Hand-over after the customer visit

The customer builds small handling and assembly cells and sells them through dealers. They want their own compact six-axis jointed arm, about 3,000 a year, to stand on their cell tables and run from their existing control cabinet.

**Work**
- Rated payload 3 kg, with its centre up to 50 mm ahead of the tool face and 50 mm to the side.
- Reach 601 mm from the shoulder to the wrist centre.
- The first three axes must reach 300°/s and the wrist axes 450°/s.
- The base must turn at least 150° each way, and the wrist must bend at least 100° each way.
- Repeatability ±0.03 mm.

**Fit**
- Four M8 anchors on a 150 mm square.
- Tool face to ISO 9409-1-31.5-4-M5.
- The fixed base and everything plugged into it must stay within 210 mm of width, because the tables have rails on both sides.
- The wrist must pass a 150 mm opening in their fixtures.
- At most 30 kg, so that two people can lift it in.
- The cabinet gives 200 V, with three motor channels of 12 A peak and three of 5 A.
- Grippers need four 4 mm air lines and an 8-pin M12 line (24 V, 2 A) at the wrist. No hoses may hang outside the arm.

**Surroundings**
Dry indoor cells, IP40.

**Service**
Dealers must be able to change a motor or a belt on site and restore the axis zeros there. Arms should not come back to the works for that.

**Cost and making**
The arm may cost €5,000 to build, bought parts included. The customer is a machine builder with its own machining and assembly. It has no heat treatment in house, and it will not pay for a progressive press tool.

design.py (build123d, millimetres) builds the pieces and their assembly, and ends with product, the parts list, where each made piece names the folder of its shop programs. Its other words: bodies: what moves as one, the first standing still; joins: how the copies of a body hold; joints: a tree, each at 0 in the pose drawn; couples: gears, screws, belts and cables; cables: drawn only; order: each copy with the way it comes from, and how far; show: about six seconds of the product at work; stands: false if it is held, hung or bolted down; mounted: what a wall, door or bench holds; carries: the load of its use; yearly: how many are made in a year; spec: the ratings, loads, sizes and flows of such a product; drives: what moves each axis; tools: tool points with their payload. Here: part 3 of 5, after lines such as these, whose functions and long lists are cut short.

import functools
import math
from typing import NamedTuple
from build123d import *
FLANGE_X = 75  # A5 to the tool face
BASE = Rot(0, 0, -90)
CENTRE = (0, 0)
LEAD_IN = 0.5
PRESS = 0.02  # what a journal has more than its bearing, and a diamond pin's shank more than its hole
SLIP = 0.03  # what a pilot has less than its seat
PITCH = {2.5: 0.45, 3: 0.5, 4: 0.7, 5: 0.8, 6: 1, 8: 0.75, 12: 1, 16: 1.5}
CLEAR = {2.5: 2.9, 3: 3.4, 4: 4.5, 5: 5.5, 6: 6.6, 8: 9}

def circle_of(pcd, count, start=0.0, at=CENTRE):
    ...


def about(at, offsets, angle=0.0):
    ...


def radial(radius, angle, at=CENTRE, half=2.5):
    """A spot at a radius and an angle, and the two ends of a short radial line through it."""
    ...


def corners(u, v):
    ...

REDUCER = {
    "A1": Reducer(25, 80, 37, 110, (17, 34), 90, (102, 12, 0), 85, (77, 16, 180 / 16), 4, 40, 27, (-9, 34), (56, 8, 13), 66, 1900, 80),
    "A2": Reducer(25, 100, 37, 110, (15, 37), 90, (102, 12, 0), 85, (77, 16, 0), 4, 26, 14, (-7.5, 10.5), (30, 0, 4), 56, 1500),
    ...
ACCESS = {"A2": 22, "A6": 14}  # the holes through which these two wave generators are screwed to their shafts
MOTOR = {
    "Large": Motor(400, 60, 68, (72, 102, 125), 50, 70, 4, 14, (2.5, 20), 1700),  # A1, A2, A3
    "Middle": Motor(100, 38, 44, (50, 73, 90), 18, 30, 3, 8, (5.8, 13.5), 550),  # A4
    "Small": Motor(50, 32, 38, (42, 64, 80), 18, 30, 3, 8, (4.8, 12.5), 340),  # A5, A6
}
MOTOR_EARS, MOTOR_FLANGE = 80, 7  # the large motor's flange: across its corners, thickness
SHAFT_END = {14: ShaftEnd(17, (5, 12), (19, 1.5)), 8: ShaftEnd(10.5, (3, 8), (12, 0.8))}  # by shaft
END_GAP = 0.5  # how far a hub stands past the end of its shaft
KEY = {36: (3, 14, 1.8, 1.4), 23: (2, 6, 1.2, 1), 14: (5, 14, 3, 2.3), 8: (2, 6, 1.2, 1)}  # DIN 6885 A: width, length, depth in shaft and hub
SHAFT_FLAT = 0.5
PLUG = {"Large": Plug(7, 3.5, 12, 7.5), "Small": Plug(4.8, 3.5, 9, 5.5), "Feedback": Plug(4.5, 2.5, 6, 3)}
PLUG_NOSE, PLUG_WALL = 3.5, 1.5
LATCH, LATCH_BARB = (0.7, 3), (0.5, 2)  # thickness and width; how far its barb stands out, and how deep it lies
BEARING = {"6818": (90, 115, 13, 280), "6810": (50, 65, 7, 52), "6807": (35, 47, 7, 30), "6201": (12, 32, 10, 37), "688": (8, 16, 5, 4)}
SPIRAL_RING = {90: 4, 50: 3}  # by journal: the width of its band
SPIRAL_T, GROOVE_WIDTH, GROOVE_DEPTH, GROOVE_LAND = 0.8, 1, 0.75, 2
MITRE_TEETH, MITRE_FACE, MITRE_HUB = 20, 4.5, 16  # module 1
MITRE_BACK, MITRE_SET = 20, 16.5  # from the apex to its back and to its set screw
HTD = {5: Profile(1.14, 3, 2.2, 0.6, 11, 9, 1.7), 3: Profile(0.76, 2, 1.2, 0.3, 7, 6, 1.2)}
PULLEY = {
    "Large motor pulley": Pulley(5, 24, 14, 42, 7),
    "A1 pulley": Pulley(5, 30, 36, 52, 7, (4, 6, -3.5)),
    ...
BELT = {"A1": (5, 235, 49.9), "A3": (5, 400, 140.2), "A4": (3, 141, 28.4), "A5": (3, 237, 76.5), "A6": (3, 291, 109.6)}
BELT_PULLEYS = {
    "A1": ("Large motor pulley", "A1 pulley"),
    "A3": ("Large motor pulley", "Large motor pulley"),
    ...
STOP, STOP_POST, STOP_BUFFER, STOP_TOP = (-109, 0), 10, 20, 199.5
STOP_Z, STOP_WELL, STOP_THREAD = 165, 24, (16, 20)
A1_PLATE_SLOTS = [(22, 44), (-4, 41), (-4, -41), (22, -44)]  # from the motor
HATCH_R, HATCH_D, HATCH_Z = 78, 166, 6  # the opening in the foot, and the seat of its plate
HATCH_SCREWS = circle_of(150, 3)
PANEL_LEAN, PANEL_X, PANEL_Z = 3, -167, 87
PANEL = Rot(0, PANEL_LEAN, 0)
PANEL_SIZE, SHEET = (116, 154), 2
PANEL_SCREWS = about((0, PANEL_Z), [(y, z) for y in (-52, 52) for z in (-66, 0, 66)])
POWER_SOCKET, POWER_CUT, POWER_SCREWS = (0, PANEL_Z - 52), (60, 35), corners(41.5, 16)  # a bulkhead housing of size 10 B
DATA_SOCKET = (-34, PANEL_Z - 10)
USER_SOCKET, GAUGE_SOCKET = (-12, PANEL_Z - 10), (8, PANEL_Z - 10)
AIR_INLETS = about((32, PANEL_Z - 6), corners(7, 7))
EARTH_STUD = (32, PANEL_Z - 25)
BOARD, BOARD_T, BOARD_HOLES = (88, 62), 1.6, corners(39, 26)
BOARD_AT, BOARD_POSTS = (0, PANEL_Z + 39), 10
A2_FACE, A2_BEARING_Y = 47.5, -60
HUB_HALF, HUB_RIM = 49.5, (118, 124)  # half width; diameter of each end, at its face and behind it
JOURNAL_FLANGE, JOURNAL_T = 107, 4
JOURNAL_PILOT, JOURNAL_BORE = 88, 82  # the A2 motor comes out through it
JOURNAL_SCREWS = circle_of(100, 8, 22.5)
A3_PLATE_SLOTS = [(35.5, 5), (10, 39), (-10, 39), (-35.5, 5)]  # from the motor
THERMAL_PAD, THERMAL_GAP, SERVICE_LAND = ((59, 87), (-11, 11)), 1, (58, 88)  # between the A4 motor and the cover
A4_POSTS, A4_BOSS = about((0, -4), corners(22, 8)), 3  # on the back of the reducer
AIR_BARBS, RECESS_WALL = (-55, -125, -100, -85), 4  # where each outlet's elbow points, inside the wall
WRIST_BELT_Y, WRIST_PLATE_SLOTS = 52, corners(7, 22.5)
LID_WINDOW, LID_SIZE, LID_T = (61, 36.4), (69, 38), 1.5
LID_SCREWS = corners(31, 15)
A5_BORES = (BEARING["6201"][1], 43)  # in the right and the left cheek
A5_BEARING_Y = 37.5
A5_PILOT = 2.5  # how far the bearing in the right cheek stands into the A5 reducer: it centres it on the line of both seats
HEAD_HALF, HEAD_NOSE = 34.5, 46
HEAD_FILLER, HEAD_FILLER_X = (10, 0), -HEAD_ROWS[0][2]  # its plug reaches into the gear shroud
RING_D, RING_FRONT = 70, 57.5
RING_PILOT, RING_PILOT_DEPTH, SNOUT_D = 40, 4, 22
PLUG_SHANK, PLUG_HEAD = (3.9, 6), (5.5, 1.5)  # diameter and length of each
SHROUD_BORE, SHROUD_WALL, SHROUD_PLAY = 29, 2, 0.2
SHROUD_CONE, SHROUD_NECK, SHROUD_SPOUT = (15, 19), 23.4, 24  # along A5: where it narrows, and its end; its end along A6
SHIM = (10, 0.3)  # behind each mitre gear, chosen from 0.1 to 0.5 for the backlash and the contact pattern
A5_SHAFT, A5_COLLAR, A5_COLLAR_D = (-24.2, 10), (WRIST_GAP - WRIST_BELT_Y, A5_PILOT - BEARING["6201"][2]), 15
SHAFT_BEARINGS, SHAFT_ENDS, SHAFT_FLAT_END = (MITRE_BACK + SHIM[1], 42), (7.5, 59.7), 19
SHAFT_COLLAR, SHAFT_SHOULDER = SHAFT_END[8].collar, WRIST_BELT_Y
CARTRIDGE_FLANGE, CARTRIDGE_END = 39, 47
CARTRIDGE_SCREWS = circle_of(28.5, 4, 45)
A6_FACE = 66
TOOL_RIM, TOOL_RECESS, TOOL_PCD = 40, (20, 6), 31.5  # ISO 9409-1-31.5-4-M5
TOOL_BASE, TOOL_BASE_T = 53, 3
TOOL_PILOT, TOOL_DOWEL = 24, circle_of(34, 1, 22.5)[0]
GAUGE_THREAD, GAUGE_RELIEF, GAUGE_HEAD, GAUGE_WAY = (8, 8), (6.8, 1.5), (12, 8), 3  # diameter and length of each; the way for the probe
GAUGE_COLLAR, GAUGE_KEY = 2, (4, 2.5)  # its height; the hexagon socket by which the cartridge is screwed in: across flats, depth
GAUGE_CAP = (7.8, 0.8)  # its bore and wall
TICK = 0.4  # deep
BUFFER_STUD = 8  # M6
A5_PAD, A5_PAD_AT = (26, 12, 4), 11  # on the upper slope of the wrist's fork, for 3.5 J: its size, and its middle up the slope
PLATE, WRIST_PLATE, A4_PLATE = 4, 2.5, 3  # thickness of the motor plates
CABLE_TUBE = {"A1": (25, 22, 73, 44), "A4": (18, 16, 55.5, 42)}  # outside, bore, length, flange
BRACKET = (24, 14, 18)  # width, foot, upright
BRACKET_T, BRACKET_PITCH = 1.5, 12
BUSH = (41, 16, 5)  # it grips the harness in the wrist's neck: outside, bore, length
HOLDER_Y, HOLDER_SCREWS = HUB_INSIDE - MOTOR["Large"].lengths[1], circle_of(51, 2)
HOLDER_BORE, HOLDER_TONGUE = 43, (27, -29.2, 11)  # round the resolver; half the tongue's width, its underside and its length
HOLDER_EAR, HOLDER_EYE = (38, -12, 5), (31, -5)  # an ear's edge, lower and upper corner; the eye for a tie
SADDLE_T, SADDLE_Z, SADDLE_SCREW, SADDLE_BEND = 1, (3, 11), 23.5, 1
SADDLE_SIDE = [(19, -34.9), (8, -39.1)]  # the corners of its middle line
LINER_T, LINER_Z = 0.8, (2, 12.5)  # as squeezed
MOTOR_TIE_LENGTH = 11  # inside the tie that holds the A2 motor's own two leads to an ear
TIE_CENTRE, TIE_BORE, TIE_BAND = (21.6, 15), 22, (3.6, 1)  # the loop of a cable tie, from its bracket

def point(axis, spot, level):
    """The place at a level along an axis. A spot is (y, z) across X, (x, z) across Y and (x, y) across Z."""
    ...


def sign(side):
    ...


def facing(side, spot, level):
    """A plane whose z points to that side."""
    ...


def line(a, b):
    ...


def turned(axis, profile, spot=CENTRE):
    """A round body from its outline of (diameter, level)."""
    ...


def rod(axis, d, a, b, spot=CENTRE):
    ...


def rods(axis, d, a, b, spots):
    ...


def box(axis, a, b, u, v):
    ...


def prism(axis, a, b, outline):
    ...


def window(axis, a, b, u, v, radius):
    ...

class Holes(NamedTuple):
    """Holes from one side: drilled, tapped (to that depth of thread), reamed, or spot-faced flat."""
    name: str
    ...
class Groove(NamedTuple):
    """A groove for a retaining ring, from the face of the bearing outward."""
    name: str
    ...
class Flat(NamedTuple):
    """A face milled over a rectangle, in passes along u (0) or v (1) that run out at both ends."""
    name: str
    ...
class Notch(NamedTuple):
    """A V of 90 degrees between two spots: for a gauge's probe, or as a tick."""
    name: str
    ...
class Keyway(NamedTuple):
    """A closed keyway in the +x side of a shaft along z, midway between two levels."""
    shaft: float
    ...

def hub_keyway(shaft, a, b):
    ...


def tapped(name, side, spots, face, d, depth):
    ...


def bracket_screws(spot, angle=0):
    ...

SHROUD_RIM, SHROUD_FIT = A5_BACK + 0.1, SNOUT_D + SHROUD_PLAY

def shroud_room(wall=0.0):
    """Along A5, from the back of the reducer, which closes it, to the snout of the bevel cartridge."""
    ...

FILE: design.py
def shroud_ways():
    """For the snout of the bright ring, and for the filler plug."""
    return [turned("X", [(SHROUD_FIT - 0.5, 0), (SHROUD_FIT + 0.1, SHROUD_SPOUT + 1)]),
            rod("X", 6 + SHROUD_PLAY, -SHROUD_SPOUT, 0, HEAD_FILLER[::-1])]


def make_gear_shroud():
    spout, boss = SHROUD_FIT + 2 * SHROUD_WALL, 6 + 2 * SHROUD_WALL
    with BuildPart() as part:
        add(shroud_room(SHROUD_WALL))
        add(turned("X", [(spout + 0.8, 0), (spout, SHROUD_SPOUT)]))
        add(turned("X", [(boss, -SHROUD_BORE / 2 - 4), (boss + 0.4, -SHROUD_BORE / 2 + 2)], HEAD_FILLER[::-1]))
        add(box("Z", SHROUD_RIM - 5, SHROUD_RIM, (-30, 30), (-30, 30)), mode=Mode.SUBTRACT)
        add([shroud_room(), *shroud_ways()], mode=Mode.SUBTRACT)
    return part.part

# ======================================================================== turned pieces
def spun(outline):
    """Turns a closed outline of (diameter, z) about z, in the part that is being built."""
    with BuildSketch(Plane.XZ) as section:
        Polygon(*((d / 2, z) for d, z in outline), align=None)
    revolve(section.sketch, Axis.Z)


def drill(*features):
    """Cuts holes in the part that is being built."""
    for feature in features:
        add(feature.solids(), mode=Mode.SUBTRACT)


def hexagon(flats, z0, z1, mode=Mode.ADD):
    with BuildSketch(Plane.XY.offset(z0)) as outline:
        RegularPolygon(flats / 2, 6, major_radius=False)
    extrude(outline.sketch, z1 - z0, mode=mode)


def sleeve(outside, inside, z0, z1):
    return [(inside, z0), (outside, z0), (outside, z1), (inside, z1)]


def pulley_outline(p):
    width = HTD[p.pitch].width
    return [(p.bore, LEAD_IN - p.flange), (p.bore + 2 * LEAD_IN, -p.flange), (p.rim, -p.flange), (p.rim, 0), (p.across, 0),
            (p.across, width), (p.bore + 2 * LEAD_IN, width), (p.bore, width - LEAD_IN)]


def pulley_screw(p):
    thread, _, z = p.screw
    return tapped("set screw", "-X", [(0, z)], -p.rim / 2, thread, (p.rim - p.bore) / 2 + 2 * PITCH[thread] + 0.5)


def pulley(name):
    p = PULLEY[name]
    htd = HTD[p.pitch]
    with BuildPart() as part:
        spun(pulley_outline(p))
        with BuildSketch(mode=Mode.PRIVATE) as teeth:
            Circle(p.across / 2)
            with PolarLocations(p.across / 2 - htd.depth + htd.gap / 2, p.teeth, 180 / p.teeth):
                Circle(htd.gap / 2, mode=Mode.SUBTRACT)
            fillet([v for v in teeth.vertices() if abs(v.Y) > 0.01], htd.tip)
        with BuildSketch() as gaps:
            Circle(p.rim / 2)
            add(teeth.sketch, mode=Mode.SUBTRACT)
        extrude(gaps.sketch, htd.width, mode=Mode.SUBTRACT)
        add(hub_keyway(p.bore, -p.flange, htd.width), mode=Mode.SUBTRACT)
        if p.screw:
            drill(pulley_screw(p))
    return part.part


def make_large_motor_pulley():
    return pulley("Large motor pulley")


def make_small_motor_pulley():
    return pulley("Small motor pulley")


def make_a1_pulley():
    return pulley("A1 pulley")


def make_a4_pulley():
    return pulley("A4 pulley")


def make_a5_pulley():
    return pulley("A5 pulley")


JOURNAL_SEAT = -A2_BEARING_Y - HUB_HALF
A2_GROOVE = Groove("ring groove", "+Z", CENTRE, BEARING["6818"][0], JOURNAL_SEAT + BEARING["6818"][2])


def journal_outline(stock=0.0):
    bore, shoulder = A2_GROOVE.journal + PRESS + stock, A2_GROOVE.journal + 3.5
    seat, end = JOURNAL_SEAT, A2_GROOVE.level + GROOVE_WIDTH + GROOVE_LAND
    return [(JOURNAL_BORE, -2), (JOURNAL_BORE + 2, -3), (JOURNAL_PILOT - SLIP - 1, -3), (JOURNAL_PILOT - SLIP, -2.5),
            (JOURNAL_PILOT - SLIP, 0), (JOURNAL_FLANGE, 0), (JOURNAL_FLANGE, JOURNAL_T), (shoulder, JOURNAL_T), (shoulder, seat),
            (bore, seat), (bore, end - LEAD_IN), (bore - 2 * LEAD_IN, end), (JOURNAL_BORE + 2, end), (JOURNAL_BORE, end - 1)]


JOURNAL_HOLES = [Holes("screws", "-Z", JOURNAL_SCREWS, 0, CLEAR[3], JOURNAL_T + 0.5),
                 *(Holes("puller's claws", side, [(0, JOURNAL_SEAT - 2)], sign(side) * (A2_GROOVE.journal / 2 + 2), 7, 8)
                   for side in ("+X", "-X"))]


def make_shoulder_journal():
    with BuildPart() as part:
        spun(journal_outline())
        drill(A2_GROOVE, *JOURNAL_HOLES)
    return part.part


def bearing_bore(end):
    """The inside of a carrier for the two bearings of a bevel shaft, from its far end back to the gear."""
    _, d, width, _ = BEARING["688"]
    near, far = SHAFT_BEARINGS
    return [(d + 0.6, end), (d, end - 0.3), (d, far), (d - 2, far), (d - 2, near + width), (d, near + width), (d, near + 0.8),
            (d + 0.6, near + 0.5)]


CARTRIDGE_SEAL, CARTRIDGE_GROOVE = 19.6, (28.5, 30.5)  # the floor of the groove for its O-ring, and its ends


def cartridge_outline():
    bore, _, width, _ = BEARING["6807"]
    near, shoulder = SHAFT_BEARINGS[0] + 0.5, A5_BEARING_Y + width
    return [(SNOUT_D - SLIP - 1, near), (SNOUT_D - SLIP, near + LEAD_IN), (SNOUT_D - SLIP, HEAD_HALF), (bore - 1, HEAD_HALF),
            (bore, HEAD_HALF + LEAD_IN), (bore, shoulder), (CARTRIDGE_FLANGE - 1, shoulder), (CARTRIDGE_FLANGE - 1, CARTRIDGE_END),
            *bearing_bore(CARTRIDGE_END)]


CARTRIDGE_HOLES = [Holes("screws", "+Z", CARTRIDGE_SCREWS, CARTRIDGE_END, CLEAR[3], CARTRIDGE_END - HEAD_HALF + 0.5)]


def make_bevel_cartridge():
    with BuildPart() as part:
        spun(cartridge_outline())
        add(rod("Z", SNOUT_D + 1, *CARTRIDGE_GROOVE) - rod("Z", CARTRIDGE_SEAL, *CARTRIDGE_GROOVE), mode=Mode.SUBTRACT)
        drill(*CARTRIDGE_HOLES)
    return part.part


def ring_outline():
    unit, near = REDUCER["A6"], SHAFT_BEARINGS[0] + 0.5
    floor = A6_FACE - unit.length - 0.2
    return [(SNOUT_D - 1, near), (SNOUT_D, near + LEAD_IN), (SNOUT_D, HEAD_NOSE - 5), (RING_PILOT - 12, HEAD_NOSE - 3),
            (RING_PILOT - SLIP - 1, HEAD_NOSE - 3), (RING_PILOT - SLIP, HEAD_NOSE - 2.5), (RING_PILOT - SLIP, HEAD_NOSE),
            (RING_D - 0.6, HEAD_NOSE), (RING_D, HEAD_NOSE + 0.3), (RING_D, RING_FRONT), (unit.body + 1, RING_FRONT),
            (unit.body, RING_FRONT - LEAD_IN), (unit.body, floor), *bearing_bore(floor)]


RING_HOLES = [Holes("screws", "+Z", circle_of(*REDUCER["A6"].outer), RING_FRONT, CLEAR[3], RING_FRONT - HEAD_NOSE + 0.5)]

RING_TICK = Notch("A6 tick", "+Y", [(0, HEAD_NOSE + 5), (0, RING_FRONT + 1)], RING_D / 2, TICK)  # on top


def make_bright_ring():
    with BuildPart() as part:
        spun(ring_outline())
        drill(*RING_HOLES, RING_TICK)
    return part.part


def tool_flange_outline():
    (recess, deep), base = TOOL_RECESS, A6_FACE + TOOL_BASE_T
    return [(0, A6_FACE - 2), (TOOL_PILOT - SLIP - 1, A6_FACE - 2), (TOOL_PILOT - SLIP, A6_FACE - 1.5), (TOOL_PILOT - SLIP, A6_FACE),
            (TOOL_BASE, A6_FACE), (TOOL_BASE, base - LEAD_IN), (TOOL_BASE - 1, base), (TOOL_RIM, base), (TOOL_RIM, FLANGE_X - LEAD_IN),
            (TOOL_RIM - 1, FLANGE_X), (recess + 1, FLANGE_X), (recess, FLANGE_X - LEAD_IN), (recess, FLANGE_X - deep), (0, FLANGE_X - deep)]


TOOL_SPOTS = circle_of(TOOL_PCD, 8, 90)
TOOL_HOLES = [Holes("reducer screws", "+Z", circle_of(*REDUCER["A6"].inner), A6_FACE + TOOL_BASE_T, CLEAR[2.5], TOOL_BASE_T + 0.5),
              tapped("tool screws", "+Z", TOOL_SPOTS[1:], FLANGE_X, 5, FLANGE_X - A6_FACE + 1.6),
              Holes("tool pin", "+Z", TOOL_SPOTS[:1], FLANGE_X, 5, 6, "ream")]
TOOL_TICK = Notch("A6 tick", "+Z", radial(TOOL_BASE / 2, 90, half=2)[1:], A6_FACE + TOOL_BASE_T, TICK)  # in line with the pin
TOOL_DOWEL_HOLE = Holes("diamond pin", "-Z", [TOOL_DOWEL], A6_FACE, 3, 4.5, "ream")


def make_tool_flange():
    with BuildPart() as part:
        spun(tool_flange_outline())
        drill(*TOOL_HOLES, TOOL_TICK, TOOL_DOWEL_HOLE)
    return part.part


def end_thread(shaft, side, level):
    thread, length = SHAFT_END[shaft].screw
    return tapped("end screw", side, [CENTRE], level, thread, length)


def shaft_outline(stock=0.0):
    (a, b), d, collar = SHAFT_ENDS, BEARING["688"][0] + stock, SHAFT_BEARINGS[1] + BEARING["688"][2]
    return [(0, a), (d - 1, a), (d, a + LEAD_IN), (d, collar), (SHAFT_COLLAR, collar), (SHAFT_COLLAR, SHAFT_SHOULDER),
            (d, SHAFT_SHOULDER), (d, b - LEAD_IN), (d - 1, b), (0, b)]


BEVEL_KEYWAY, BEVEL_THREAD = Keyway(8, (SHAFT_SHOULDER, SHAFT_ENDS[1])), end_thread(8, "+Z", SHAFT_ENDS[1])


def make_bevel_shaft():
    r = BEARING["688"][0] / 2
    with BuildPart() as part:
        spun(shaft_outline())
        add(box("Z", 0, SHAFT_FLAT_END, (r - SHAFT_FLAT, r + 1), (-r, r)), mode=Mode.SUBTRACT)
        drill(BEVEL_KEYWAY, BEVEL_THREAD)
    return part.part


A5_JOURNAL = BEARING["6201"][0] + PRESS / 2


def a5_shaft_outline(stock=0.0):
    (a, b), (outer, inner), d, width = A5_SHAFT, A5_COLLAR, REDUCER["A5"].hollow - SLIP, BEARING["6201"][2]
    seat = A5_JOURNAL + stock
    return [(CLEAR[3], a), (d - 1, a), (d, a + LEAD_IN), (d, outer), (A5_COLLAR_D, outer), (A5_COLLAR_D, inner), (seat, inner),
            (seat, inner + width - 0.3), (seat - 0.6, inner + width), (d, inner + width), (d, b - LEAD_IN), (d - 1, b), (CLEAR[3], b)]


A5_KEYWAYS = Keyway(8, (A5_SHAFT[0], A5_COLLAR[0])), Keyway(8, (REDUCER["A5"].shaft_z[0], A5_SHAFT[1]))


def make_a5_shaft():
    with BuildPart() as part:
        spun(a5_shaft_outline())
        drill(*A5_KEYWAYS)
    return part.part


def tube_outline(axis):
    d, bore, length, flange = CABLE_TUBE[axis]
    return [(bore, 1.5), (bore + 3, 0), (flange, 0), (flange, 2), (d, 2), (d, length - 0.3), (d - 0.6, length), (bore + 0.6, length),
            (bore, length - 0.3)]


def make_a1_cable_tube():
    with BuildPart() as part:
        spun(tube_outline("A1"))
    return part.part


def make_a4_cable_tube():
    with BuildPart() as part:
        spun(tube_outline("A4"))
    return part.part


def stud(thread, relief):
    """The outline of a thread below z = 0, with its relief under the shoulder."""
    (d, length), (root, width) = thread, relief
    return [(0, -length), (d - 1.5 * PITCH[d], -length), (d, 0.75 * PITCH[d] - length), (d, -width), (root, -width), (root, 0)]


def spanner_flats(flats, low, top):
    return [Flat("spanner flat", "+Z", low, top, (-5, 5), across) for across in ((flats / 2, flats / 2 + 8), (-flats / 2 - 8, -flats / 2))]


STOP_H, STOP_RELIEF, STOP_COLLAR = STOP_TOP - STOP_Z, (13.6, 2.5), 2
STOP_SLEEVE = (STOP_COLLAR + 1.5, STOP_H - 1.5)
STOP_OUTLINE = [*stud(STOP_THREAD, STOP_RELIEF), (STOP_BUFFER, 0), (STOP_BUFFER, STOP_COLLAR), (STOP_POST + 3, STOP_COLLAR),
                (STOP_POST, STOP_SLEEVE[0]), (STOP_POST, STOP_H - LEAD_IN), (STOP_POST - 2 * LEAD_IN, STOP_H), (0, STOP_H)]
STOP_FLATS = spanner_flats(8, STOP_H - 5, STOP_H)


def make_stop_post():
    with BuildPart() as part:
        spun(STOP_OUTLINE)
        drill(*STOP_FLATS)
    return part.part


def make_stop_buffer():  # it is stretched over the post
    with BuildPart() as part:
        spun(sleeve(STOP_BUFFER, STOP_POST - 0.4, 0, STOP_SLEEVE[1] - STOP_SLEEVE[0]))
    return part.part


GAUGE_NOSE = (GAUGE_THREAD[0], GAUGE_HEAD[1] - GAUGE_COLLAR)
GAUGE_HOLES = [Holes("hexagon socket", "+Z", [CENTRE], GAUGE_HEAD[1], GAUGE_KEY[0], GAUGE_KEY[1] + 1),
               Holes("way for the probe", "+Z", [CENTRE], GAUGE_HEAD[1], GAUGE_WAY, GAUGE_HEAD[1] + GAUGE_THREAD[1] + 1, "ream")]


def gauge_outline(foot, nose):
    """A collar between two threaded studs."""
    return [*foot, (GAUGE_HEAD[0], 0), (GAUGE_HEAD[0], GAUGE_COLLAR), *((d, GAUGE_COLLAR - z) for d, z in nose[::-1])]


def make_mastering_cartridge():  # it carries the gauge and guides its probe
    with BuildPart() as part:
        spun(gauge_outline(stud(GAUGE_THREAD, GAUGE_RELIEF), stud(GAUGE_NOSE, GAUGE_RELIEF)))
        drill(*GAUGE_HOLES)
        hexagon(GAUGE_KEY[0], GAUGE_HEAD[1] - GAUGE_KEY[1], GAUGE_HEAD[1], Mode.SUBTRACT)
    return part.part


# ======================================================================== laser-cut pieces
class Plate(NamedTuple):
    """A flat piece: its outline with one corner radius, and its round holes, slots, windows and threads."""
    thickness: float
    outline: list
    radius: float
    holes: list = ()  # diameter, spots
    slots: list = ()  # width, travel, angle, spots
    windows: list = ()  # width, height, spot
    threads: list = ()  # diameter, spots


def plate(p):
    with BuildPart() as part:
        with BuildSketch() as blank:
            if len(p.outline) > 1:
                Polygon(*p.outline, align=None)
                fillet(blank.vertices(), p.radius)
            else:
                Circle(p.radius)
            for d, spots in (*p.holes, *p.threads):
                with Locations(*spots):
                    Circle(d / 2, mode=Mode.SUBTRACT)
            for width, travel, angle, spots in p.slots:
                with Locations(*spots):
                    SlotCenterToCenter(travel, width, angle, mode=Mode.SUBTRACT)
            for width, height, spot in p.windows:
                with Locations(spot):
                    RectangleRounded(width, height, 2, mode=Mode.SUBTRACT)
        extrude(blank.sketch, p.thickness)
    return part.part


def motor_screws(size):
    return circle_of(MOTOR[size].pcd, 4, 45)


def on_panel(spots):
    return [(y, z - PANEL_Z) for y, z in spots]


LARGE, MIDDLE, SMALL = MOTOR["Large"], MOTOR["Middle"], MOTOR["Small"]
A4_OFFSET = (0, BELT["A4"][2])
A4_PLATE_SIDE = [(10, 10), (10, -17.5), (26.5, -17.5), (26.5, 12), (17, 22), (17, 42), (10, 47)]  # a fork, which lifts off the harness
PLATES = {"A1 motor plate": Plate(PLATE, [(32, 52), (-12, 49), (-31, 30), (-31, -30), (-12, -49), (32, -52)], 4,
                                  [(LARGE.pilot + 0.4, [CENTRE])], [(CLEAR[4], 4, 0, A1_PLATE_SLOTS)],
                                  threads=[(4, motor_screws("Large"))]),
          "A3 motor plate": Plate(PLATE,
                                  [(41, 11), (29, 29), (16, 46), (-16, 46), (-29, 29), (-41, 11), (-41, -2), (-31, -6), (-29, -29),
                                   (29, -29), (31, -6), (41, -2)],
                                  3, [(LARGE.pilot + 0.4, [CENTRE])], [(CLEAR[4], 3, 90, A3_PLATE_SLOTS)],
                                  threads=[(4, motor_screws("Large"))]),
          "A4 motor plate": Plate(A4_PLATE, [*A4_PLATE_SIDE, *((-y, z) for y, z in A4_PLATE_SIDE[::-1])], 2,
                                  [(MIDDLE.pilot + 0.4, [A4_OFFSET]), (CLEAR[3], about(A4_OFFSET, motor_screws("Middle")))],
                                  [(CLEAR[3], 1.5, 90, A4_POSTS)]),
          "Wrist motor plate": Plate(WRIST_PLATE, corners(15, 27), 4, [(SMALL.pilot + 0.4, [CENTRE]), (CLEAR[3], motor_screws("Small"))],
                                     [(CLEAR[3], 2, 0, WRIST_PLATE_SLOTS)]),
          "Wrist lid": Plate(LID_T, corners(LID_SIZE[0] / 2, LID_SIZE[1] / 2), 3, [(CLEAR[3], LID_SCREWS)]),
          "Bottom plate": Plate(SHEET, [CENTRE], HATCH_D / 2 - 0.5, [(CLEAR[4], HATCH_SCREWS)]),
          "Connector plate": Plate(SHEET, corners(PANEL_SIZE[0] / 2, PANEL_SIZE[1] / 2), 10,
                                   [(CLEAR[4], on_panel([*PANEL_SCREWS, *about(POWER_SOCKET, POWER_SCREWS), EARTH_STUD])),
                                    (CLEAR[3], on_panel(about(BOARD_AT, BOARD_HOLES))), (16.4, on_panel([DATA_SOCKET])),
                                    (12.4, on_panel([USER_SOCKET, GAUGE_SOCKET])), (8.4, on_panel(AIR_INLETS))],
                                   windows=[(*POWER_CUT, on_panel([POWER_SOCKET])[0])])}


def make_a1_motor_plate():
    return plate(PLATES["A1 motor plate"])


def make_a3_motor_plate():
    return plate(PLATES["A3 motor plate"])


def make_a4_motor_plate():
    return plate(PLATES["A4 motor plate"])


def make_wrist_motor_plate():
    return plate(PLATES["Wrist motor plate"])


def make_wrist_lid():  # it closes the way for a driver to the A4 output screws
    return plate(PLATES["Wrist lid"])


def make_bottom_plate():
    return plate(PLATES["Bottom plate"])


def make_connector_plate():
    return plate(PLATES["Connector plate"])


BRACKET_HOLE_Y, BRACKET_EYE, BRACKET_EYE_D = 4, (0, 12), 4
BRACKET_BACK = BRACKET[1] - BRACKET_HOLE_Y


def make_cable_bracket():
    """An angle whose foot lies on z = 0 with its screws on the x axis; a cable tie goes through its upright."""
    (width, _, high), t, back = BRACKET, BRACKET_T, BRACKET_BACK
    with BuildPart() as part:
        with BuildSketch(Plane.YZ) as section:
            Polygon((-BRACKET_HOLE_Y, 0), (back, 0), (back, high), (back - t, high), (back - t, t), (-BRACKET_HOLE_Y, t), align=None)
            for corner, radius in (((back, 0), 2 * t), ((back - t, t), t)):
                fillet(section.vertices().sort_by_distance(corner)[0], radius)
        extrude(section.sketch, width / 2, both=True)
        add(rods("Z", CLEAR[3], -1, t + 1, bracket_screws(CENTRE)) + [rod("Y", BRACKET_EYE_D, back - t - 1, back + 1, BRACKET_EYE)],
            mode=Mode.SUBTRACT)
    return part.part


SADDLE_HOLES = [(x, sum(SADDLE_Z) / 2) for x in (SADDLE_SCREW, -SADDLE_SCREW)]
HOLDER_THREADS = tapped("saddle", "-Y", SADDLE_HOLES, HOLDER_TONGUE[1], 3, BRACKET_T + 2 * PITCH[3])
HOLDER_BEND = HOLDER_TONGUE[1] + 2 * BRACKET_T  # where the flat ends


def holder_flat(low):
    """The fork that lies on the brake, with its tongue carried on straight down to a level."""
    (edge, corner, top), half, (x, y) = HOLDER_EAR, HOLDER_TONGUE[0], HOLDER_EYE
    side = [(half, low), (half, HOLDER_BEND + 4), (edge, corner), (edge, top)]
    with BuildSketch() as flat:
        Polygon(*side, *((-u, v) for u, v in side[::-1]), align=None)
        fillet([v for v in flat.vertices() if v.Y > low + 0.1], 2)
        with Locations((0, HOLDER_BORE / 2)):
            SlotCenterToCenter(HOLDER_BORE, HOLDER_BORE, 90, mode=Mode.SUBTRACT)
        with Locations(*HOLDER_SCREWS):
            Circle(CLEAR[3] / 2, mode=Mode.SUBTRACT)
        with Locations((x, y), (-x, y)):
            SlotCenterToCenter(TIE_BAND[0], 2, 90, mode=Mode.SUBTRACT)
    return flat.sketch


def make_harness_holder():
    (half, under, length), t = HOLDER_TONGUE, BRACKET_T
    with BuildPart() as part:
        extrude(holder_flat(HOLDER_BEND), t)
        with BuildSketch(Plane.YZ) as tongue:
            with BuildLine():
                bend = TangentArc((HOLDER_BEND, t / 2), (under + t / 2, 2 * t), tangent=(-1, 0))
                Line(bend @ 1, (under + t / 2, length))
            trace(line_width=t)
        extrude(tongue.sketch, half, both=True)
        add(rods("Y", 3, under - 1, under + t + 1, SADDLE_HOLES), mode=Mode.SUBTRACT)
    return part.part


def saddle_line():
    """The middle of its sheet, from the end of one foot to the end of the other."""
    half, under, _ = HOLDER_TONGUE
    side = [(half, under - SADDLE_T / 2), (SADDLE_SIDE[0][0], under - SADDLE_T / 2), *SADDLE_SIDE]
    return [*((-x, y) for x, y in side), *side[::-1]]


def make_harness_saddle():
    (a, b), under = SADDLE_Z, HOLDER_TONGUE[1]
    with BuildPart() as part:
        with BuildSketch(Plane.XY.offset(a)) as section:
            with BuildLine():
                FilletPolyline(*saddle_line(), radius=SADDLE_BEND + SADDLE_T / 2)
            trace(line_width=SADDLE_T)
        extrude(section.sketch, b - a)
        add(rods("Y", CLEAR[3], under - SADDLE_T - 1, under + 1, SADDLE_HOLES), mode=Mode.SUBTRACT)
    return part.part


def make_resolver_board():
    return plate(Plate(BOARD_T, corners(BOARD[0] / 2, BOARD[1] / 2), 2, [(3.2, BOARD_HOLES)]))


# ======================================================================== bought parts, drawn simply
def reducer_radii(r):
    """Diameters of the gear mesh, of the cam and of the bores that the input runs in."""
    mesh = round(r.size * 2.5)
    return mesh, mesh - 1.6, r.shaft + 0.2


def reducer_extra(axis):
    """Tapped holes in the back of a housing: for the left shoulder cover, and for the posts of the A4 motor plate."""
    r = REDUCER[axis]
    spots = {"A2": circle_of(r.outer[0], 2, 15), "A4": A4_POSTS}.get(axis, [])
    return Holes("back", "+Z", spots, r.length + A4_BOSS * (axis == "A4"), r.screw, 9 if axis == "A2" else 4.6, "flat")


def reducer_housing(axis):
    """The outer ring of the crossed roller bearing, with the flexspline and the back cover."""
    r = REDUCER[axis]
    (f0, f1), (mesh, _, bore), (hub, _, deep), back = r.flange_z, reducer_radii(r), r.hub, r.length
    race, flange, cup = (r.gear + 5) / 2, r.flange - SLIP * (f1 == r.gear), r.gear - 2
    nose = 3.5 if axis == "A6" else f0 - 5
    low = [(r.body - 1, nose), (r.body - SLIP, nose + LEAD_IN), (r.body - SLIP, f0)]
    if r.cover:
        high = [(flange, f1 - 0.5), (flange - 1, f1), (r.cover, f1), (r.cover, back - 0.5), (r.cover - 1, back)]
    elif f1 < back:
        high = [(flange, f1), (r.body - SLIP, f1), (r.body - SLIP, back - 0.5), (r.body - 1, back)]
    else:
        high = [(flange, back - 0.5), (flange - 1, back)]
    if axis == "A1":  # a recess for the flange of the cable tube
        recess = CABLE_TUBE[axis][3] + 0.2
        seat = [(recess, back), (recess, back - 2), (r.hollow, back - 2), (r.hollow, back - 2.8), (bore, back - 2.8)]
    elif axis in ("A3", "A5"):  # closed
        seat = [(0, back), (0, back - 2), (bore, back - 2)]
    else:
        seat = [({"A2": ACCESS["A2"], "A6": SHAFT_COLLAR + 0.2}.get(axis, bore), back)]
    seat += [(seat[-1][0], back - deep), (hub, back - deep), (hub, cup)]
    with BuildPart() as part:
        spun([(r.ring + 0.1, low[0][1]), *low, (flange, f0), *high, *seat, (mesh - 1.4, cup), (mesh - 1.4, 4.2), (mesh - 0.1, 4.2),
              (mesh - 0.1, cup), (r.ring + 0.1, cup), (r.ring + 0.1, race + 2.05), (r.ring + 4.2, race), (r.ring + 0.1, race - 2.05)])
        drill(Holes("screws", "+Z", circle_of(*r.outer), f1, CLEAR[max(r.screw, 3)], f1 - f0 + 0.01, "flat", 0.01))
        if axis == "A6":  # three small holes on the left, between two screws
            drill(Holes("holes", "-Z", [radial(r.outer[0] / 2, angle)[0] for angle in (-10, 0, 10)], f0, 2.5, 2, "flat"))
        if axis == "A4":
            add(rods("Z", 7, back, back + A4_BOSS, A4_POSTS))
        if reducer_extra(axis).spots:
            drill(reducer_extra(axis))
    return part.part


def reducer_threads(axis):
    r = REDUCER[axis]
    return Holes("output", "-Z", circle_of(*r.inner), 0, r.screw, 2 * r.screw + 1, "flat")


def seal_groove(bore, face, floor):
    return [(bore - 0.4, floor), (bore - 0.4, face + 1.15), (bore + 3.6, face + 1.15), (bore + 3.6, floor)]


def reducer_output(axis):
    """The circular spline, in one with the inner ring of the bearing and the front cover."""
    r = REDUCER[axis]
    (mesh, _, bore), (hub, out, _), race, d = reducer_radii(r), r.hub, (r.gear + 5) / 2, r.ring - SLIP
    end, groove, tube = r.gear - 2.2, seal_groove(r.seal, 0, 0), CABLE_TUBE["A4"][3] + 0.2
    if axis == "A6":  # the pilot of the tool flange closes the access hole
        centre = [(ACCESS[axis], 4), (ACCESS[axis], 2.2), *seal_groove(r.seal, 2, 2.2), (TOOL_PILOT, 2.2), (TOOL_PILOT, 0)]
    elif axis == "A4":
        centre = [(r.hollow, 2.8), (r.hollow, 2), (tube, 2), (tube, 0), *groove]
    elif axis == "A5":  # the bearing of its shaft is its pilot
        pilot, floor = A5_BORES[0], A5_PILOT + 0.2
        centre = [(bore, 4), (bore, floor), (pilot, floor), (pilot, 0.3), (pilot + 0.6, 0), *groove]
    else:
        centre = [(bore, 4), *([(bore, -out), (hub - 1, -out), (hub, LEAD_IN - out), (hub, 0)] if out else [(bore, 0)]), *groove]
    with BuildPart() as part:
        spun([*centre, (d - 1, 0), (d, 0.5), (d, race - 2), (d + 4.1, race), (d, race + 2), (d, end), (mesh, end), (mesh, centre[0][1])])
        drill(reducer_threads(axis))
        if axis == "A6":
            drill(Holes("dowel", "-Z", [(TOOL_DOWEL[0], -TOOL_DOWEL[1])], 0, 3, 4, "flat"))
    return part.part


def pulley_seat(axis):
    """Where the input of a unit bears its pulley, from the shoulder to the end."""
    (a, b), p = REDUCER[axis].shaft_z, PULLEY[BELT_PULLEYS[axis][1]]
    length = p.length - END_GAP * (not p.screw)
    return Keyway(p.bore, (a, a - length) if a < 0 else (b, b + length))


A3_INPUT_THREAD = end_thread(14, "-Z", pulley_seat("A3").ends[1])._replace(kind="flat")


def reducer_input(axis):
    """The wave generator, on a keyed shaft for a pulley or on a keyed hub."""
    r = REDUCER[axis]
    (a, b), (_, cam, _), low = r.shaft_z, reducer_radii(r), max(4.3, r.shaft_z[0])
    with BuildPart() as part:
        spun(sleeve(r.shaft, r.hollow, a, b))
        spun(sleeve(cam, r.shaft, low, min(b, low + r.size / 3)))
        if axis in ("A1", "A3", "A4"):
            seat = pulley_seat(axis)
            d, (root, tip) = seat.shaft, seat.ends
            spun([(r.hollow, root), (d, root), (d, tip + math.copysign(LEAD_IN, root - tip)), (d - 1, tip), (r.hollow, tip)])
            drill(seat)
            if axis == "A3":
                drill(A3_INPUT_THREAD)
            else:  # a flat for the set screw
                add(box("Z", root, tip, (-d, SHAFT_FLAT - d / 2), (-d, d)), mode=Mode.SUBTRACT)
        else:
            floor = A5_SHAFT[1] if axis == "A5" else b
            add(hub_keyway(r.hollow, a, floor), mode=Mode.SUBTRACT)
            add(turned("Z", [(r.hollow + 2 * LEAD_IN, a), (r.hollow, a + LEAD_IN)]), mode=Mode.SUBTRACT)
            if axis == "A5":  # the thread for the shaft's draw screw
                spun(sleeve(r.hollow, 3, floor, b))
    return part.part


def sealing_cap():
    """A cup, open to the inside."""
    d, high, wall = ACCESS["A2"] + 0.3, REDUCER["A2"].hub[2], 1.2
    with BuildPart() as part:
        spun([(d, 0), (d, high), (0, high), (0, high - wall), (d - 2 * wall, high - wall), (d - 2 * wall, 0)])
    return part.part


def protective_cap():  # it is stretched over the nose of a mastering cartridge, down to the collar
    (bore, wall), deep = GAUGE_CAP, GAUGE_NOSE[1]
    with BuildPart() as part:
        spun([(bore + 2 * wall, 0), (bore + 2 * wall, deep), (bore, deep + wall), (0, deep + wall), (0, deep), (bore, deep), (bore, 0)])
    return part.part


def sealing_plug():  # it keeps the grease in the head
    (d, length), (across, high) = PLUG_SHANK, PLUG_HEAD
    with BuildPart() as part:
        spun([(0, -length), (d - 1, -length), (d, 1 - length), (d, 0), (across, 0), (across, high), (0, high)])
    return part.part


def end_washer(shaft):
    (thread, _), (d, thick) = SHAFT_END[shaft].screw, SHAFT_END[shaft].washer
    with BuildPart() as part:
        spun(sleeve(d, thread + 0.3, 0, thick))
    return part.part


def motor_frame(m, z0, z1, across):
    with BuildSketch(Plane.XY.offset(z0)) as outline:
        Rectangle(m.frame, m.frame)
        Circle(across / 2, mode=Mode.INTERSECT)
    extrude(outline.sketch, z1 - z0)


def motor_holes(size):
    m = MOTOR[size]
    d, depth = (CLEAR[m.screw], MOTOR_FLANGE + 0.01) if size == "Large" else (m.screw, 6)
    return Holes("face", "+Z", motor_screws(size), 0, d, depth, "flat")


def motor_stator(size):
    m = MOTOR[size]
    with BuildPart() as part:
        motor_frame(m, -m.lengths[0], 0, m.round)
        if size == "Large":
            with BuildSketch(Plane.XY.offset(-m.lengths[0])) as reliefs:
                with Locations(*motor_screws(size)):
                    Circle(4.5)
            extrude(reliefs.sketch, m.lengths[0], mode=Mode.SUBTRACT)
            motor_frame(m, -MOTOR_FLANGE, 0, MOTOR_EARS)
        spun([(0, 0), (m.pilot - SLIP, 0), (m.pilot - SLIP, 1.5), (m.pilot - 1, 2), (0, 2)])
        add([rod("Z", m.shaft + 0.1, -m.lengths[0], 3), rod("Z", m.frame / 2 + 0.6, 6 - m.lengths[0], -9),
             rod("Z", SHAFT_END[m.shaft].collar + 0.1, -9, 3)],
            mode=Mode.SUBTRACT)
        drill(motor_holes(size))
    return part.part


BRAKE_THREADS = Holes("for a cable holder", "-Z", HOLDER_SCREWS, -LARGE.lengths[1], 3, 8, "flat")  # in the large motor only


def motor_brake(size):
    m = MOTOR[size]
    with BuildPart() as part:
        spun([(m.shaft + 0.1, -m.lengths[1]), (m.frame - 1, -m.lengths[1]), (m.frame, 0.5 - m.lengths[1]), (m.frame, -m.lengths[0]),
              (m.shaft + 0.1, -m.lengths[0]), (m.shaft + 0.1, -m.lengths[0] - 3), (m.frame - 9, -m.lengths[0] - 3),
              (m.frame - 9, -m.lengths[0] - 6.4), (m.shaft + 0.1, -m.lengths[0] - 6.4)])
        if size == "Large":
            drill(BRAKE_THREADS)
    return part.part


def plug_for(size):
    return "Large" if size == "Large" else "Small"


def power_seat(size):
    """Where the plug for power and brake sits, in the side of the resolver cap."""
    m = MOTOR[size]
    return Pos(0, min(m.frame / 2 - 1, 27), PLUG[plug_for(size)].thick + PLUG_WALL + 1 - m.lengths[2])


def feedback_seat(size):
    """Where the plug for the resolver and the winding sensor sits, in the back of the cap."""
    return Pos(0, 0, -MOTOR[size].lengths[2]) * Rot(-90, 0, 0)


def plug_nose(p, play=0.0):
    """Keyed by one cut corner."""
    half, thick = p.half + play, p.thick + play
    return prism("Y", -PLUG_NOSE, 0, [(-half, -thick), (half, -thick), (half, thick), (1.5 - half, thick), (-half, thick - 1.5)])


def plug_socket(p):
    (_, width), (barb, deep), side = LATCH, LATCH_BARB, p.half + PLUG_WALL
    across = (-width / 2 - 0.1, width / 2 + 0.1)
    return [plug_nose(p, 0.03), box("Y", -PLUG_NOSE, 0, (0, side + 0.03), across), box("Y", -PLUG_NOSE, -deep, (0, side + barb + 0.1), across)]


def motor_plug(kind):  # its contacts are left out
    p, (thick, width), (barb, deep) = PLUG[kind], LATCH, LATCH_BARB
    side, tip, back = p.half + PLUG_WALL, 0.2 - PLUG_NOSE, p.thick + PLUG_WALL
    with BuildPart() as part:
        add([plug_nose(p), box("Y", 0, p.high, (-side, p.half), (-back, back))])
        add(prism("Z", -width / 2, width / 2,
                  [(p.half, p.high), (side, p.high), (side, -deep), (side + barb, -deep), (side, tip), (side - thick, tip),
                   (side - thick, p.high - 1), (p.half, p.high - 1)]))
    return part.part


def motor_resolver(size):
    m, p = MOTOR[size], PLUG[plug_for(size)]
    d, (_, a, b), at, back = round(m.frame * 0.7), m.lengths, power_seat(size).position, p.thick + PLUG_WALL
    with BuildPart() as part:
        spun([(0, -b), (d - 2, -b), (d, 1 - b), (d, -a), (m.shaft + 0.1, -a), (m.shaft + 0.1, -a - 2), (d - 7, -a - 2), (d - 7, 4.5 - b),
              (0, 4.5 - b)])
        add(box("Y", d / 2 - 3, at.Y, (-p.half - 2 * PLUG_WALL, p.half + 2 * PLUG_WALL), (at.Z - back, at.Z + back)))
        add([power_seat(size) * room for room in plug_socket(p)] + [feedback_seat(size) * room for room in plug_socket(PLUG["Feedback"])],
            mode=Mode.SUBTRACT)
    return part.part


def motor_keyway(size):
    return Keyway(MOTOR[size].shaft, MOTOR[size].stub)


def motor_end(size):
    return end_thread(MOTOR[size].shaft, "+Z", MOTOR[size].stub[1])._replace(kind="flat")

def motor_rotor(size):
    """The shaft with its magnets, its brake disc and the rotor of the resolver."""
    m = MOTOR[size]
    (a, b, c), d, disc, cap = m.lengths, m.shaft, m.frame - 10, round(m.frame * 0.7) - 8
    (shoulder, end), collar = m.stub, SHAFT_END[m.shaft].collar
    with BuildPart() as part:
        spun([(0, end), (d - 1, end), (d, end - LEAD_IN), (d, shoulder), (collar, shoulder), (collar, -9.1), (m.frame / 2, -9.1),
              (m.frame / 2, 6.1 - a), (d, 6.1 - a), (d, -a - 3.2), (disc, -a - 3.2), (disc, -a - 6.2), (d, -a - 6.2), (d, -b - 3),
              (cap, -b - 3), (cap, 5 - c), (0, 5 - c)])
        drill(motor_keyway(size), motor_end(size))
    return part.part


def bearing_ring(name, outer):
    bore, d, width, _ = BEARING[name]
    split, ball = bore + 0.32 * (d - bore) + 0.1 * outer, (d - bore) / 8
    race = [(split, width), (split, width / 2 + ball), (split + 2 * ball, width / 2), (split, width / 2 - ball),
            (split, 0)] if bore > 8 else [(split, width), (split, 0)]
    with BuildPart() as part:
        spun([(d - 0.6, 0), (d, 0.3), (d, width - 0.3), (d - 0.6, width), *race] if outer else [(bore, 0), (bore, width), *race])
    return part.part


def spiral_ring(journal):
    groove = journal - 2 * GROOVE_DEPTH
    with BuildPart() as part:
        spun(sleeve(groove + 2 * SPIRAL_RING[journal], groove, 0, SPIRAL_T))
    return part.part


def belt(axis):  # its teeth are left out
    """From the motor's pulley at the origin to the other on +x."""
    pitch, _, centres = BELT[axis]
    htd, radii = HTD[pitch], [PULLEY[name].across / 2 for name in BELT_PULLEYS[axis]]

    def loop(more):
        a, b = radii[0] + more, radii[1] + more
        n = Vector((a - b) / centres, math.sqrt(1 - ((a - b) / centres) ** 2))
        m, far = Vector(n.X, -n.Y), Vector(centres, 0)
        return Wire([Edge.make_three_point_arc(n * a, (-a, 0), m * a), line(m * a, far + m * b),
                     Edge.make_three_point_arc(far + m * b, (centres + b, 0), far + n * b), line(far + n * b, n * a)])

    with BuildPart() as part:
        extrude(Face(loop(htd.back), [loop(0)]), htd.belt, (0, 0, 1))
    return part.part


MITRE_SCREW = Holes("set screw", "+X", [(0, MITRE_SET)], MITRE_HUB / 2, 3, 5, "flat")


def mitre_gear():
    """Straight mitre gear about z, with the apex of its cones at the origin and a tooth on +x."""
    cone, c, bore = MITRE_TEETH / math.sqrt(2), math.sqrt(0.5), BEARING["688"][0]
    inv = lambda r: math.tan(a := math.acos(min(1, cone * math.cos(math.radians(20)) / r))) - a
    place = lambda along, up: (2 * c * (along + up), c * (along - up))
    toe = 1 - MITRE_FACE / cone
    flank = [(cone + h, (math.pi / 4 + 0.05) / cone - inv(cone) + inv(cone + h)) for h in (-1.25, -0.6, 0, 0.6, 1.3)]

    def gap(f):
        right, left = ([Vector(c * r * math.cos(t), way * r * math.sin(t), c * (2 * cone - r * math.cos(t))) * f for r, t in flank]
                       for way in (1, -1))
        return Wire([Edge.make_spline(right), line(right[-1], left[-1]), Edge.make_spline(left[::-1]), line(left[0], right[0])])

    space = Solid.make_loft([gap(toe - 0.08), gap(1.06)])
    with BuildPart() as part:
        spun([(bore, place(cone * toe, -1.6)[1]), place(cone * toe, -1.6), place(cone * toe, toe), place(cone, 1), place(cone, -2.8),
              (MITRE_HUB, MITRE_BACK - 1), (SHAFT_COLLAR, MITRE_BACK - 1), (SHAFT_COLLAR, MITRE_BACK), (bore, MITRE_BACK)])
        add([space.rotate(Axis.Z, 360 * (k + 0.5) / MITRE_TEETH) for k in range(MITRE_TEETH)], mode=Mode.SUBTRACT)
        drill(MITRE_SCREW)
    return part.part


def mitre_shim():
    with BuildPart() as part:
        spun(sleeve(SHIM[0], BEARING["688"][0], 0, SHIM[1]))
    return part.part


def screw(kind, d, length):
    """ISO 4762 cap screw, ISO 7380 button head or ISO 4026 set screw, with its shank toward -z."""
    key, tip = {2.5: 2, 3: 2.5, 4: 3, 5: 4, 6: 5}[d], 0.12 * d
    shank = [(0, -length), (d - 2 * tip, -length), (d, tip - length), (d, 0)]
    with BuildPart() as part:
        if kind == "ISO4762":
            head = {2.5: 4.5, 3: 5.5, 4: 7, 5: 8.5, 6: 10}[d]
            spun([*shank, (head, 0), (head, 0.9 * d), (0.9 * head, d), (0, d)])
            hexagon(key, 0.45 * d, d, Mode.SUBTRACT)
        elif kind == "ISO7380":
            spun([*shank, (1.9 * d, 0), (1.9 * d, 0.08 * d), (1.72 * d, 0.22 * d), (0.78 * d, 0.55 * d), (0, 0.55 * d)])
            hexagon(key - 0.5, 0.2 * d, 0.55 * d, Mode.SUBTRACT)
        else:
            spun([*shank, (0, 0)])
            hexagon(d / 2, -0.52 * d, 0, Mode.SUBTRACT)
    return part.part


def dowel(d, length):
    with BuildPart() as part:
        spun([(0, 0), (0.8 * d, 0), (d, 0.1 * d), (d, length - 0.1 * d), (0.8 * d, length), (0, length)])
    return part.part


DIAMOND_PLAY, DIAMOND_LAND, DIAMOND_WAIST = 0.02, 0.25, 0.7  # what its head has less than its hole; a land and its width along x, in diameters


def diamond_pin(d, length):
    """Its round lower half is pressed in. Its head bears on two lands, along y, and leaves the hole 0.04 of play each way along x."""
    shank, head, land, waist = d + PRESS, d - DIAMOND_PLAY, DIAMOND_LAND * d / 2, DIAMOND_WAIST * d / 2
    with BuildPart() as part:
        spun([(0, 0), (0.8 * d, 0), (shank, 0.1 * d), (shank, length / 2),
              (head, length / 2), (head, length - 0.2 * d), (0.7 * d, length), (0, length)])
        with BuildSketch(Plane.XY.offset(length / 2)) as reliefs:
            Circle(d)
            Polygon((waist, 0), (land, d / 2), (-land, d / 2), (-waist, 0), (-land, -d / 2), (land, -d / 2), align=None, mode=Mode.SUBTRACT)
        extrude(reliefs.sketch, length / 2, mode=Mode.SUBTRACT)
    return part.part


def nut(d, flats, high):
    with BuildPart() as part:
        hexagon(flats, 0, high)
        add(rod("Z", d, 0, high), mode=Mode.SUBTRACT)
    return part.part


def cable_tie():
    """Through the eye of a bracket, over its edge and round the harness."""
    width, band = TIE_BAND
    y, z = TIE_CENTRE
    near = BRACKET_BACK - BRACKET_T
    low = BRACKET_EYE[1] + TIE_BAND[1] / 2
    with BuildPart() as part:
        add(box("X", -2.4, 2.4, (y + TIE_BORE / 2, y + TIE_BORE / 2 + 4), (z - 2.4, z + 2.4)))
        for more, mode in ((band, Mode.ADD), (0, Mode.SUBTRACT)):
            add([rod("X", TIE_BORE + 2 * more, -width / 2, width / 2, TIE_CENTRE),
                 box("X", -width / 2, width / 2, (near - more, y), (low - more, BRACKET[2] + more))],
                mode=mode)
    return part.part


def motor_tie():
    """Through an eye of the harness holder, over the edge of its ear and round the two leads of the A2 motor."""
    (width, band), (x, y), edge = TIE_BAND, HOLDER_EYE, HOLDER_EAR[0]
    with BuildPart() as part:
        add(box("Y", y - 2.4, y + 2.4, (x - 4, x), (MOTOR_TIE_LENGTH - 5, MOTOR_TIE_LENGTH)))
        for more, mode in ((band, Mode.ADD), (0, Mode.SUBTRACT)):
            add(box("Y", y - width / 2, y + width / 2, (x + 1 - more, edge + more), (-more, MOTOR_TIE_LENGTH + more)), mode=mode)
    return part.part


def harness_liner():  # stuck into the saddle, and folded over the harness; as squeezed, and without its butt joint
    (a, b), top = LINER_Z, HOLDER_TONGUE[1] + SADDLE_T / 2
    side = [*SADDLE_SIDE[::-1], (SADDLE_SIDE[0][0], top)]
    with BuildPart() as part:
        with BuildSketch(mode=Mode.PRIVATE) as middle:
            Polygon(*side, *((-x, y) for x, y in side[::-1]), align=None)
            fillet(middle.vertices(), SADDLE_BEND + SADDLE_T / 2)
        with BuildSketch(Plane.XY.offset(a)) as section:
            for inset, mode in ((SADDLE_T / 2, Mode.ADD), (SADDLE_T / 2 + LINER_T, Mode.SUBTRACT)):
                add(Face(middle.wire().offset_2d(-inset)), mode=mode)
        extrude(section.sketch, b - a)
    return part.part


def cable_bush():  # its slit is left out
    d, bore, length = BUSH
    with BuildPart() as part:
        spun(sleeve(d, bore, 0, length))
    return part.part


NUT, LOCK_WASHER, LUG_T, LUG_BARREL = (4, 7, 3.2), (8, 4.3, 0.9), 0.8, (0, 7.5)


def lock_washer():  # its teeth are left out
    d, bore, high = LOCK_WASHER
    with BuildPart() as part:
        spun(sleeve(d, bore, 0, high))
    return part.part


def earth_lug():
    d, bore, _ = LOCK_WASHER
    with BuildPart() as part:
        add([rod("Z", d, 0, LUG_T), box("Z", 0, LUG_T, (-2, 2), LUG_BARREL), rod("Z", 4.4, 0, 8, LUG_BARREL)])
        add([rod("Z", bore, 0, LUG_T), rod("Z", 3, 2, 8, LUG_BARREL)], mode=Mode.SUBTRACT)
    return part.part


def o_ring(bore, cord=1.5):
    with BuildPart() as part:
        Torus((bore + cord) / 2, cord / 2)
    return part.part


def spacer(length, stud):
    """M3 hexagon spacer from z = 0 up, tapped at the top, with a stud below or tapped there too."""
    with BuildPart() as part:
        hexagon(5.5, 0, length)
        if stud:
            add(rod("Z", 3, -stud, 0))
        add(rod("Z", 3, length - 7 if stud else 0, length), mode=Mode.SUBTRACT)
    return part.part


AIR_TUBE, AIR_WAY = 4, 2.5
ELBOW_BODY, ELBOW_BARB, ELBOW_THREAD = (7, 6.5), (3.5, 8.5), 4  # across and high; the barb's height and tip; thread past the wall


def fitting(thread, stud, flats, d, high, bore):
    """A round socket or an air union: its stud below z = 0, its hexagon and its barrel above."""
    with BuildPart() as part:
        spun([(0, -stud), (thread, -stud), (thread, 0), (d, 0), (d, high - 0.5), (d - 1, high), (0, high)])
        hexagon(flats, 0, 3)
        add(rod("Z", bore, 4, high), mode=Mode.SUBTRACT)
        if bore == AIR_TUBE:
            add([rod("Z", AIR_WAY, -stud, 4), rod("Z", bore, -stud, -2)], mode=Mode.SUBTRACT)
        else:
            add(box("Z", 4, high - 2, (bore / 2 - 1, bore / 2 + 0.2), (-0.7, 0.7)))  # key
    return part.part


ELBOW_SEAL, ELBOW_SPIGOT = (2.5, 1), (5.3, 6.5)  # its O-ring; the shoulder and the end of its spigot, past the wall
SEAL_BORE = ELBOW_SEAL[0] + 1.6 * ELBOW_SEAL[1]


def air_fitting():
    """It screws on to the stud of an elbow and seals on its O-ring; the two clamp the wall of the recess."""
    floor = ELBOW_SPIGOT[1] + 0.3
    with BuildPart() as part:
        spun([(5, 0), (7.8, 0), (7.8, 12.5), (6.8, 13), (AIR_TUBE, 13), (AIR_TUBE, floor + 0.5), (AIR_WAY, floor + 0.5), (AIR_WAY, floor),
              (SEAL_BORE, floor), (SEAL_BORE, ELBOW_THREAD + 1), (5, ELBOW_THREAD + 0.6)])
        hexagon(8, 0, ELBOW_THREAD)
        add(rod("Z", 5, 0, ELBOW_THREAD), mode=Mode.SUBTRACT)
    return part.part


def air_elbow():
    """Its stud goes down through the wall, and its barb points to +x."""
    (d, high), (z, tip), way = ELBOW_BODY, ELBOW_BARB, 1.7
    stud, shoulder, end = (-RECESS_WALL - past for past in (ELBOW_THREAD, *ELBOW_SPIGOT))
    with BuildPart() as part:
        spun([(0, end), (ELBOW_SEAL[0], end), (ELBOW_SEAL[0], shoulder), (SEAL_BORE - 0.1, shoulder), (SEAL_BORE - 0.1, stud), (5, stud), (5, 0),
              (d, 0), (d, high), (0, high)])
        add(turned("X", [(2.6, 0), (2.6, tip - 2.5), (3.2, tip - 2.5), (2.4, tip)], (0, z)))
        add([rod("Z", way, end, 0), rod("Z", AIR_WAY, 0, z + 1.5), rod("X", way, 0, tip, (0, z))], mode=Mode.SUBTRACT)
    return part.part


POWER_FLANGE, POWER_HOUSING, POWER_INSERT = (93, 43, 5), (73, 43, 29), 18  # width, height and depth; how far the insert stands behind
POWER_THREADS = Holes("flange", "-Z", POWER_SCREWS, 0, 4, POWER_FLANGE[2], "flat")


def power_socket():
    """The motor cable's socket: its housing stands on the plate at z = 0, and its lever lies open along the lower side."""
    (w, h), (wide, high, deep) = (size / 2 - 0.5 for size in POWER_CUT), (size / 2 for size in POWER_HOUSING)
    with BuildPart() as part:
        add([window("Z", 0, z, (-a / 2, a / 2), (-b / 2, b / 2), 4) for a, b, z in (POWER_FLANGE, POWER_HOUSING)])
        add(window("Z", -POWER_INSERT, 0, (-w, w), (-h, h), 2))
        add(window("Z", deep, 2 * deep, (3 - wide, wide - 3), (3 - high, high - 3), 2), mode=Mode.SUBTRACT)
        add(box("Z", deep, 2 * deep - 4, (14, 16), (high - 5, high - 2)))  # key
        add([window("X", side * wide, side * (wide + 2), (-high - 9, 5), (deep - 4, deep + 6), 3) for side in (1, -1)])
        add(rod("X", 7, -wide, wide, (-high - 5, deep + 1)))
        drill(POWER_THREADS)
    return part.part


def stud_buffer(b):
    with BuildPart() as part:
        spun([(0, -BUFFER_STUD), (6, -BUFFER_STUD), (6, 0), (b.d, 0), (b.d, b.high - 2), (b.d - 4, b.high), (0, b.high)])
    return part.part


def a5_buffer():
    width, length, thick = A5_PAD
    with BuildPart() as part:
        add(window("Z", 0, thick, (-length / 2, length / 2), (-width / 2, width / 2), 2))
    return part.part


def thermal_pad():  # as squeezed
    with BuildPart() as part:
        add(box("Z", 0, THERMAL_GAP, *THERMAL_PAD))
    return part.part


# ======================================================================== where each copy stands, and the order of assembly
PLACES, BODIES = {}, {"base": []}
SCREW_NAMES = {"ISO4762": "Cap screw", "ISO7380": "Button screw", "ISO4026": "Set screw"}
MOTOR_PARTS = {"stator": 0.55, "brake": 0.2, "resolver": 0.07, "rotor": 0.18}  # shares of its mass
REDUCER_PARTS = {"housing": 0.52, "output": 0.42, "input": 0.06}
PANEL_FRAME = BASE * PANEL
COPY, MOTORS = {}, {}


def at(frame, side, spot, level, turn=0):
    """A place in a link, whose z points to that side."""
    return frame * Location(facing(side, spot, level)) * Rot(0, 0, turn)


def aimed(frame, side, spot, level, toward):
    """Such a place, whose x points to another spot."""
    origin = point(side, spot, level)
    return frame * Location(Plane(origin, point(side, toward, level) - origin, point(side, CENTRE, sign(side))))


def world(frame, p=(0, 0, 0)):
    return [round(v, 4) for v in (frame * Pos(p)).position]


def heading(frame, d=(0, 0, 1)):
    return [round(v, 6) for v in (frame * Pos(d)).position - frame.position]


def put(piece, body, *places):
    """Notes copies of a piece on a body, and gives their names."""
    known = PLACES.setdefault(piece, [])
    names = [f"{piece}-{len(known) + k + 1}" for k in range(len(places))]
    known.extend(places)
    BODIES.setdefault(body, []).extend(names)
    return names


def copies(piece, shape):
    return [place * shape for place in PLACES[piece]]


def step(names, frame, side, travel):
    return {"put": names, "from": heading(frame, point(side, CENTRE, sign(side))), "travel": travel}


def first(piece, body, place):
    return {"put": put(piece, body, place)}


def fit(piece, body, place, travel, side="+Z"):
    """A step: the piece comes in from a side of its own."""
    return step(put(piece, body, place), place, side, travel)


def screws(body, frame, side, spots, level, d, length, kind="ISO4762", travel=0):
    places = [at(frame, side, spot, level) for spot in spots]
    return step(put(f"{SCREW_NAMES[kind]} M{d}x{length}", body, *places), frame, side, travel or length + 2)


def cover_screws(body, frame, side, seats, lengths):
    way = sign(side) if side[-1] == "Y" else 1
    return [screws(body, frame, side, [s.spot], way * s.seat, s.thread, lengths[s.thread]) for s in seats]


def group(name, *steps):
    return {"group": name, "steps": list(steps)}


def seal(axis, body, face):
    return fit(f"O-ring {REDUCER[axis].seal}", body, face * Pos(0, 0, 0.55), 45, "-Z")


def key(body, shaft, keyway):
    width, length, _, _ = KEY[keyway.shaft]
    return fit(f"Key {width}x{length}", body, shaft * keyway.seat, 8)


def end_screw(body, place, side, level, shaft, length=0):
    """Two steps: the washer on the hub, and the screw that draws it down."""
    (thread, usual), (_, thick) = SHAFT_END[shaft].screw, SHAFT_END[shaft].washer
    seat = at(place, side, CENTRE, level)
    return (fit(f"End washer M{thread}", body, seat, 25),
            screws(body, seat, "+Z", [CENTRE], thick, thread, length or usual, "ISO4762" if length else "ISO7380"))


def motor(axis, size, body, face):
    """Two steps: the motor, and the key in its shaft."""
    names = [put(f"{size} motor {part}", f"{axis} rotor" if part == "rotor" else body, face)[0] for part in MOTOR_PARTS]
    COPY[f"{axis} motor"], MOTORS[axis] = [names[0], names[-1]], (size, body, face)
    return {"put": names}, key(f"{axis} rotor", face, motor_keyway(size))


def plugs(axis, travel, beside=0):
    """Two steps. Both plugs come from behind the motor: one is pushed into the socket in its side, and one into its back."""
    size, body, face = MOTORS[axis]
    power = put(f"{plug_for(size)} motor plug", body, face * power_seat(size))
    feedback = put("Feedback plug", body, face * feedback_seat(size))
    COPY[f"{axis} plugs"] = [[name, COPY[f"{axis} motor"][0].replace("stator", "resolver")] for name in power + feedback]
    paths = [(0, PLUG_NOSE + 0.5 + beside, 0), (0, 0, -travel)], [(0, 0, -15), *[(0, 2 * beside, 0)] * bool(beside), (0, 0, 15 - travel)]
    return [{"put": plug, "path": [heading(face, move) for move in moves]} for plug, moves in zip((power, feedback), paths)]


def pulley_on(role, name, body, place, side, draw_screw=0):
    """The pulley goes over its key against the collar, and is held there by an end screw, or on a hollow shaft by a set screw."""
    p = PULLEY[name]
    on = fit(name, body, place, 30, side)
    COPY[role] = on["put"][0]
    if not p.screw:
        return on, *end_screw(body, place, side, HTD[p.pitch].width if side == "+Z" else -p.flange, p.bore, draw_screw)
    thread, length, z = p.screw
    return on, screws(body, place, "-X", [(0, z)], SHAFT_FLAT - p.bore / 2 - length, thread, length, "ISO4026", 16)


def bearing(name, outer, inner, place, travel, side="+Z"):
    return step(put(f"Bearing {name} outer ring", outer, place) + put(f"Bearing {name} inner ring", inner, place), place, side, travel)


def retained(journal, body, place):
    return {"put": put(f"Spiral ring {journal}", body, place), "in_place": "wound"}
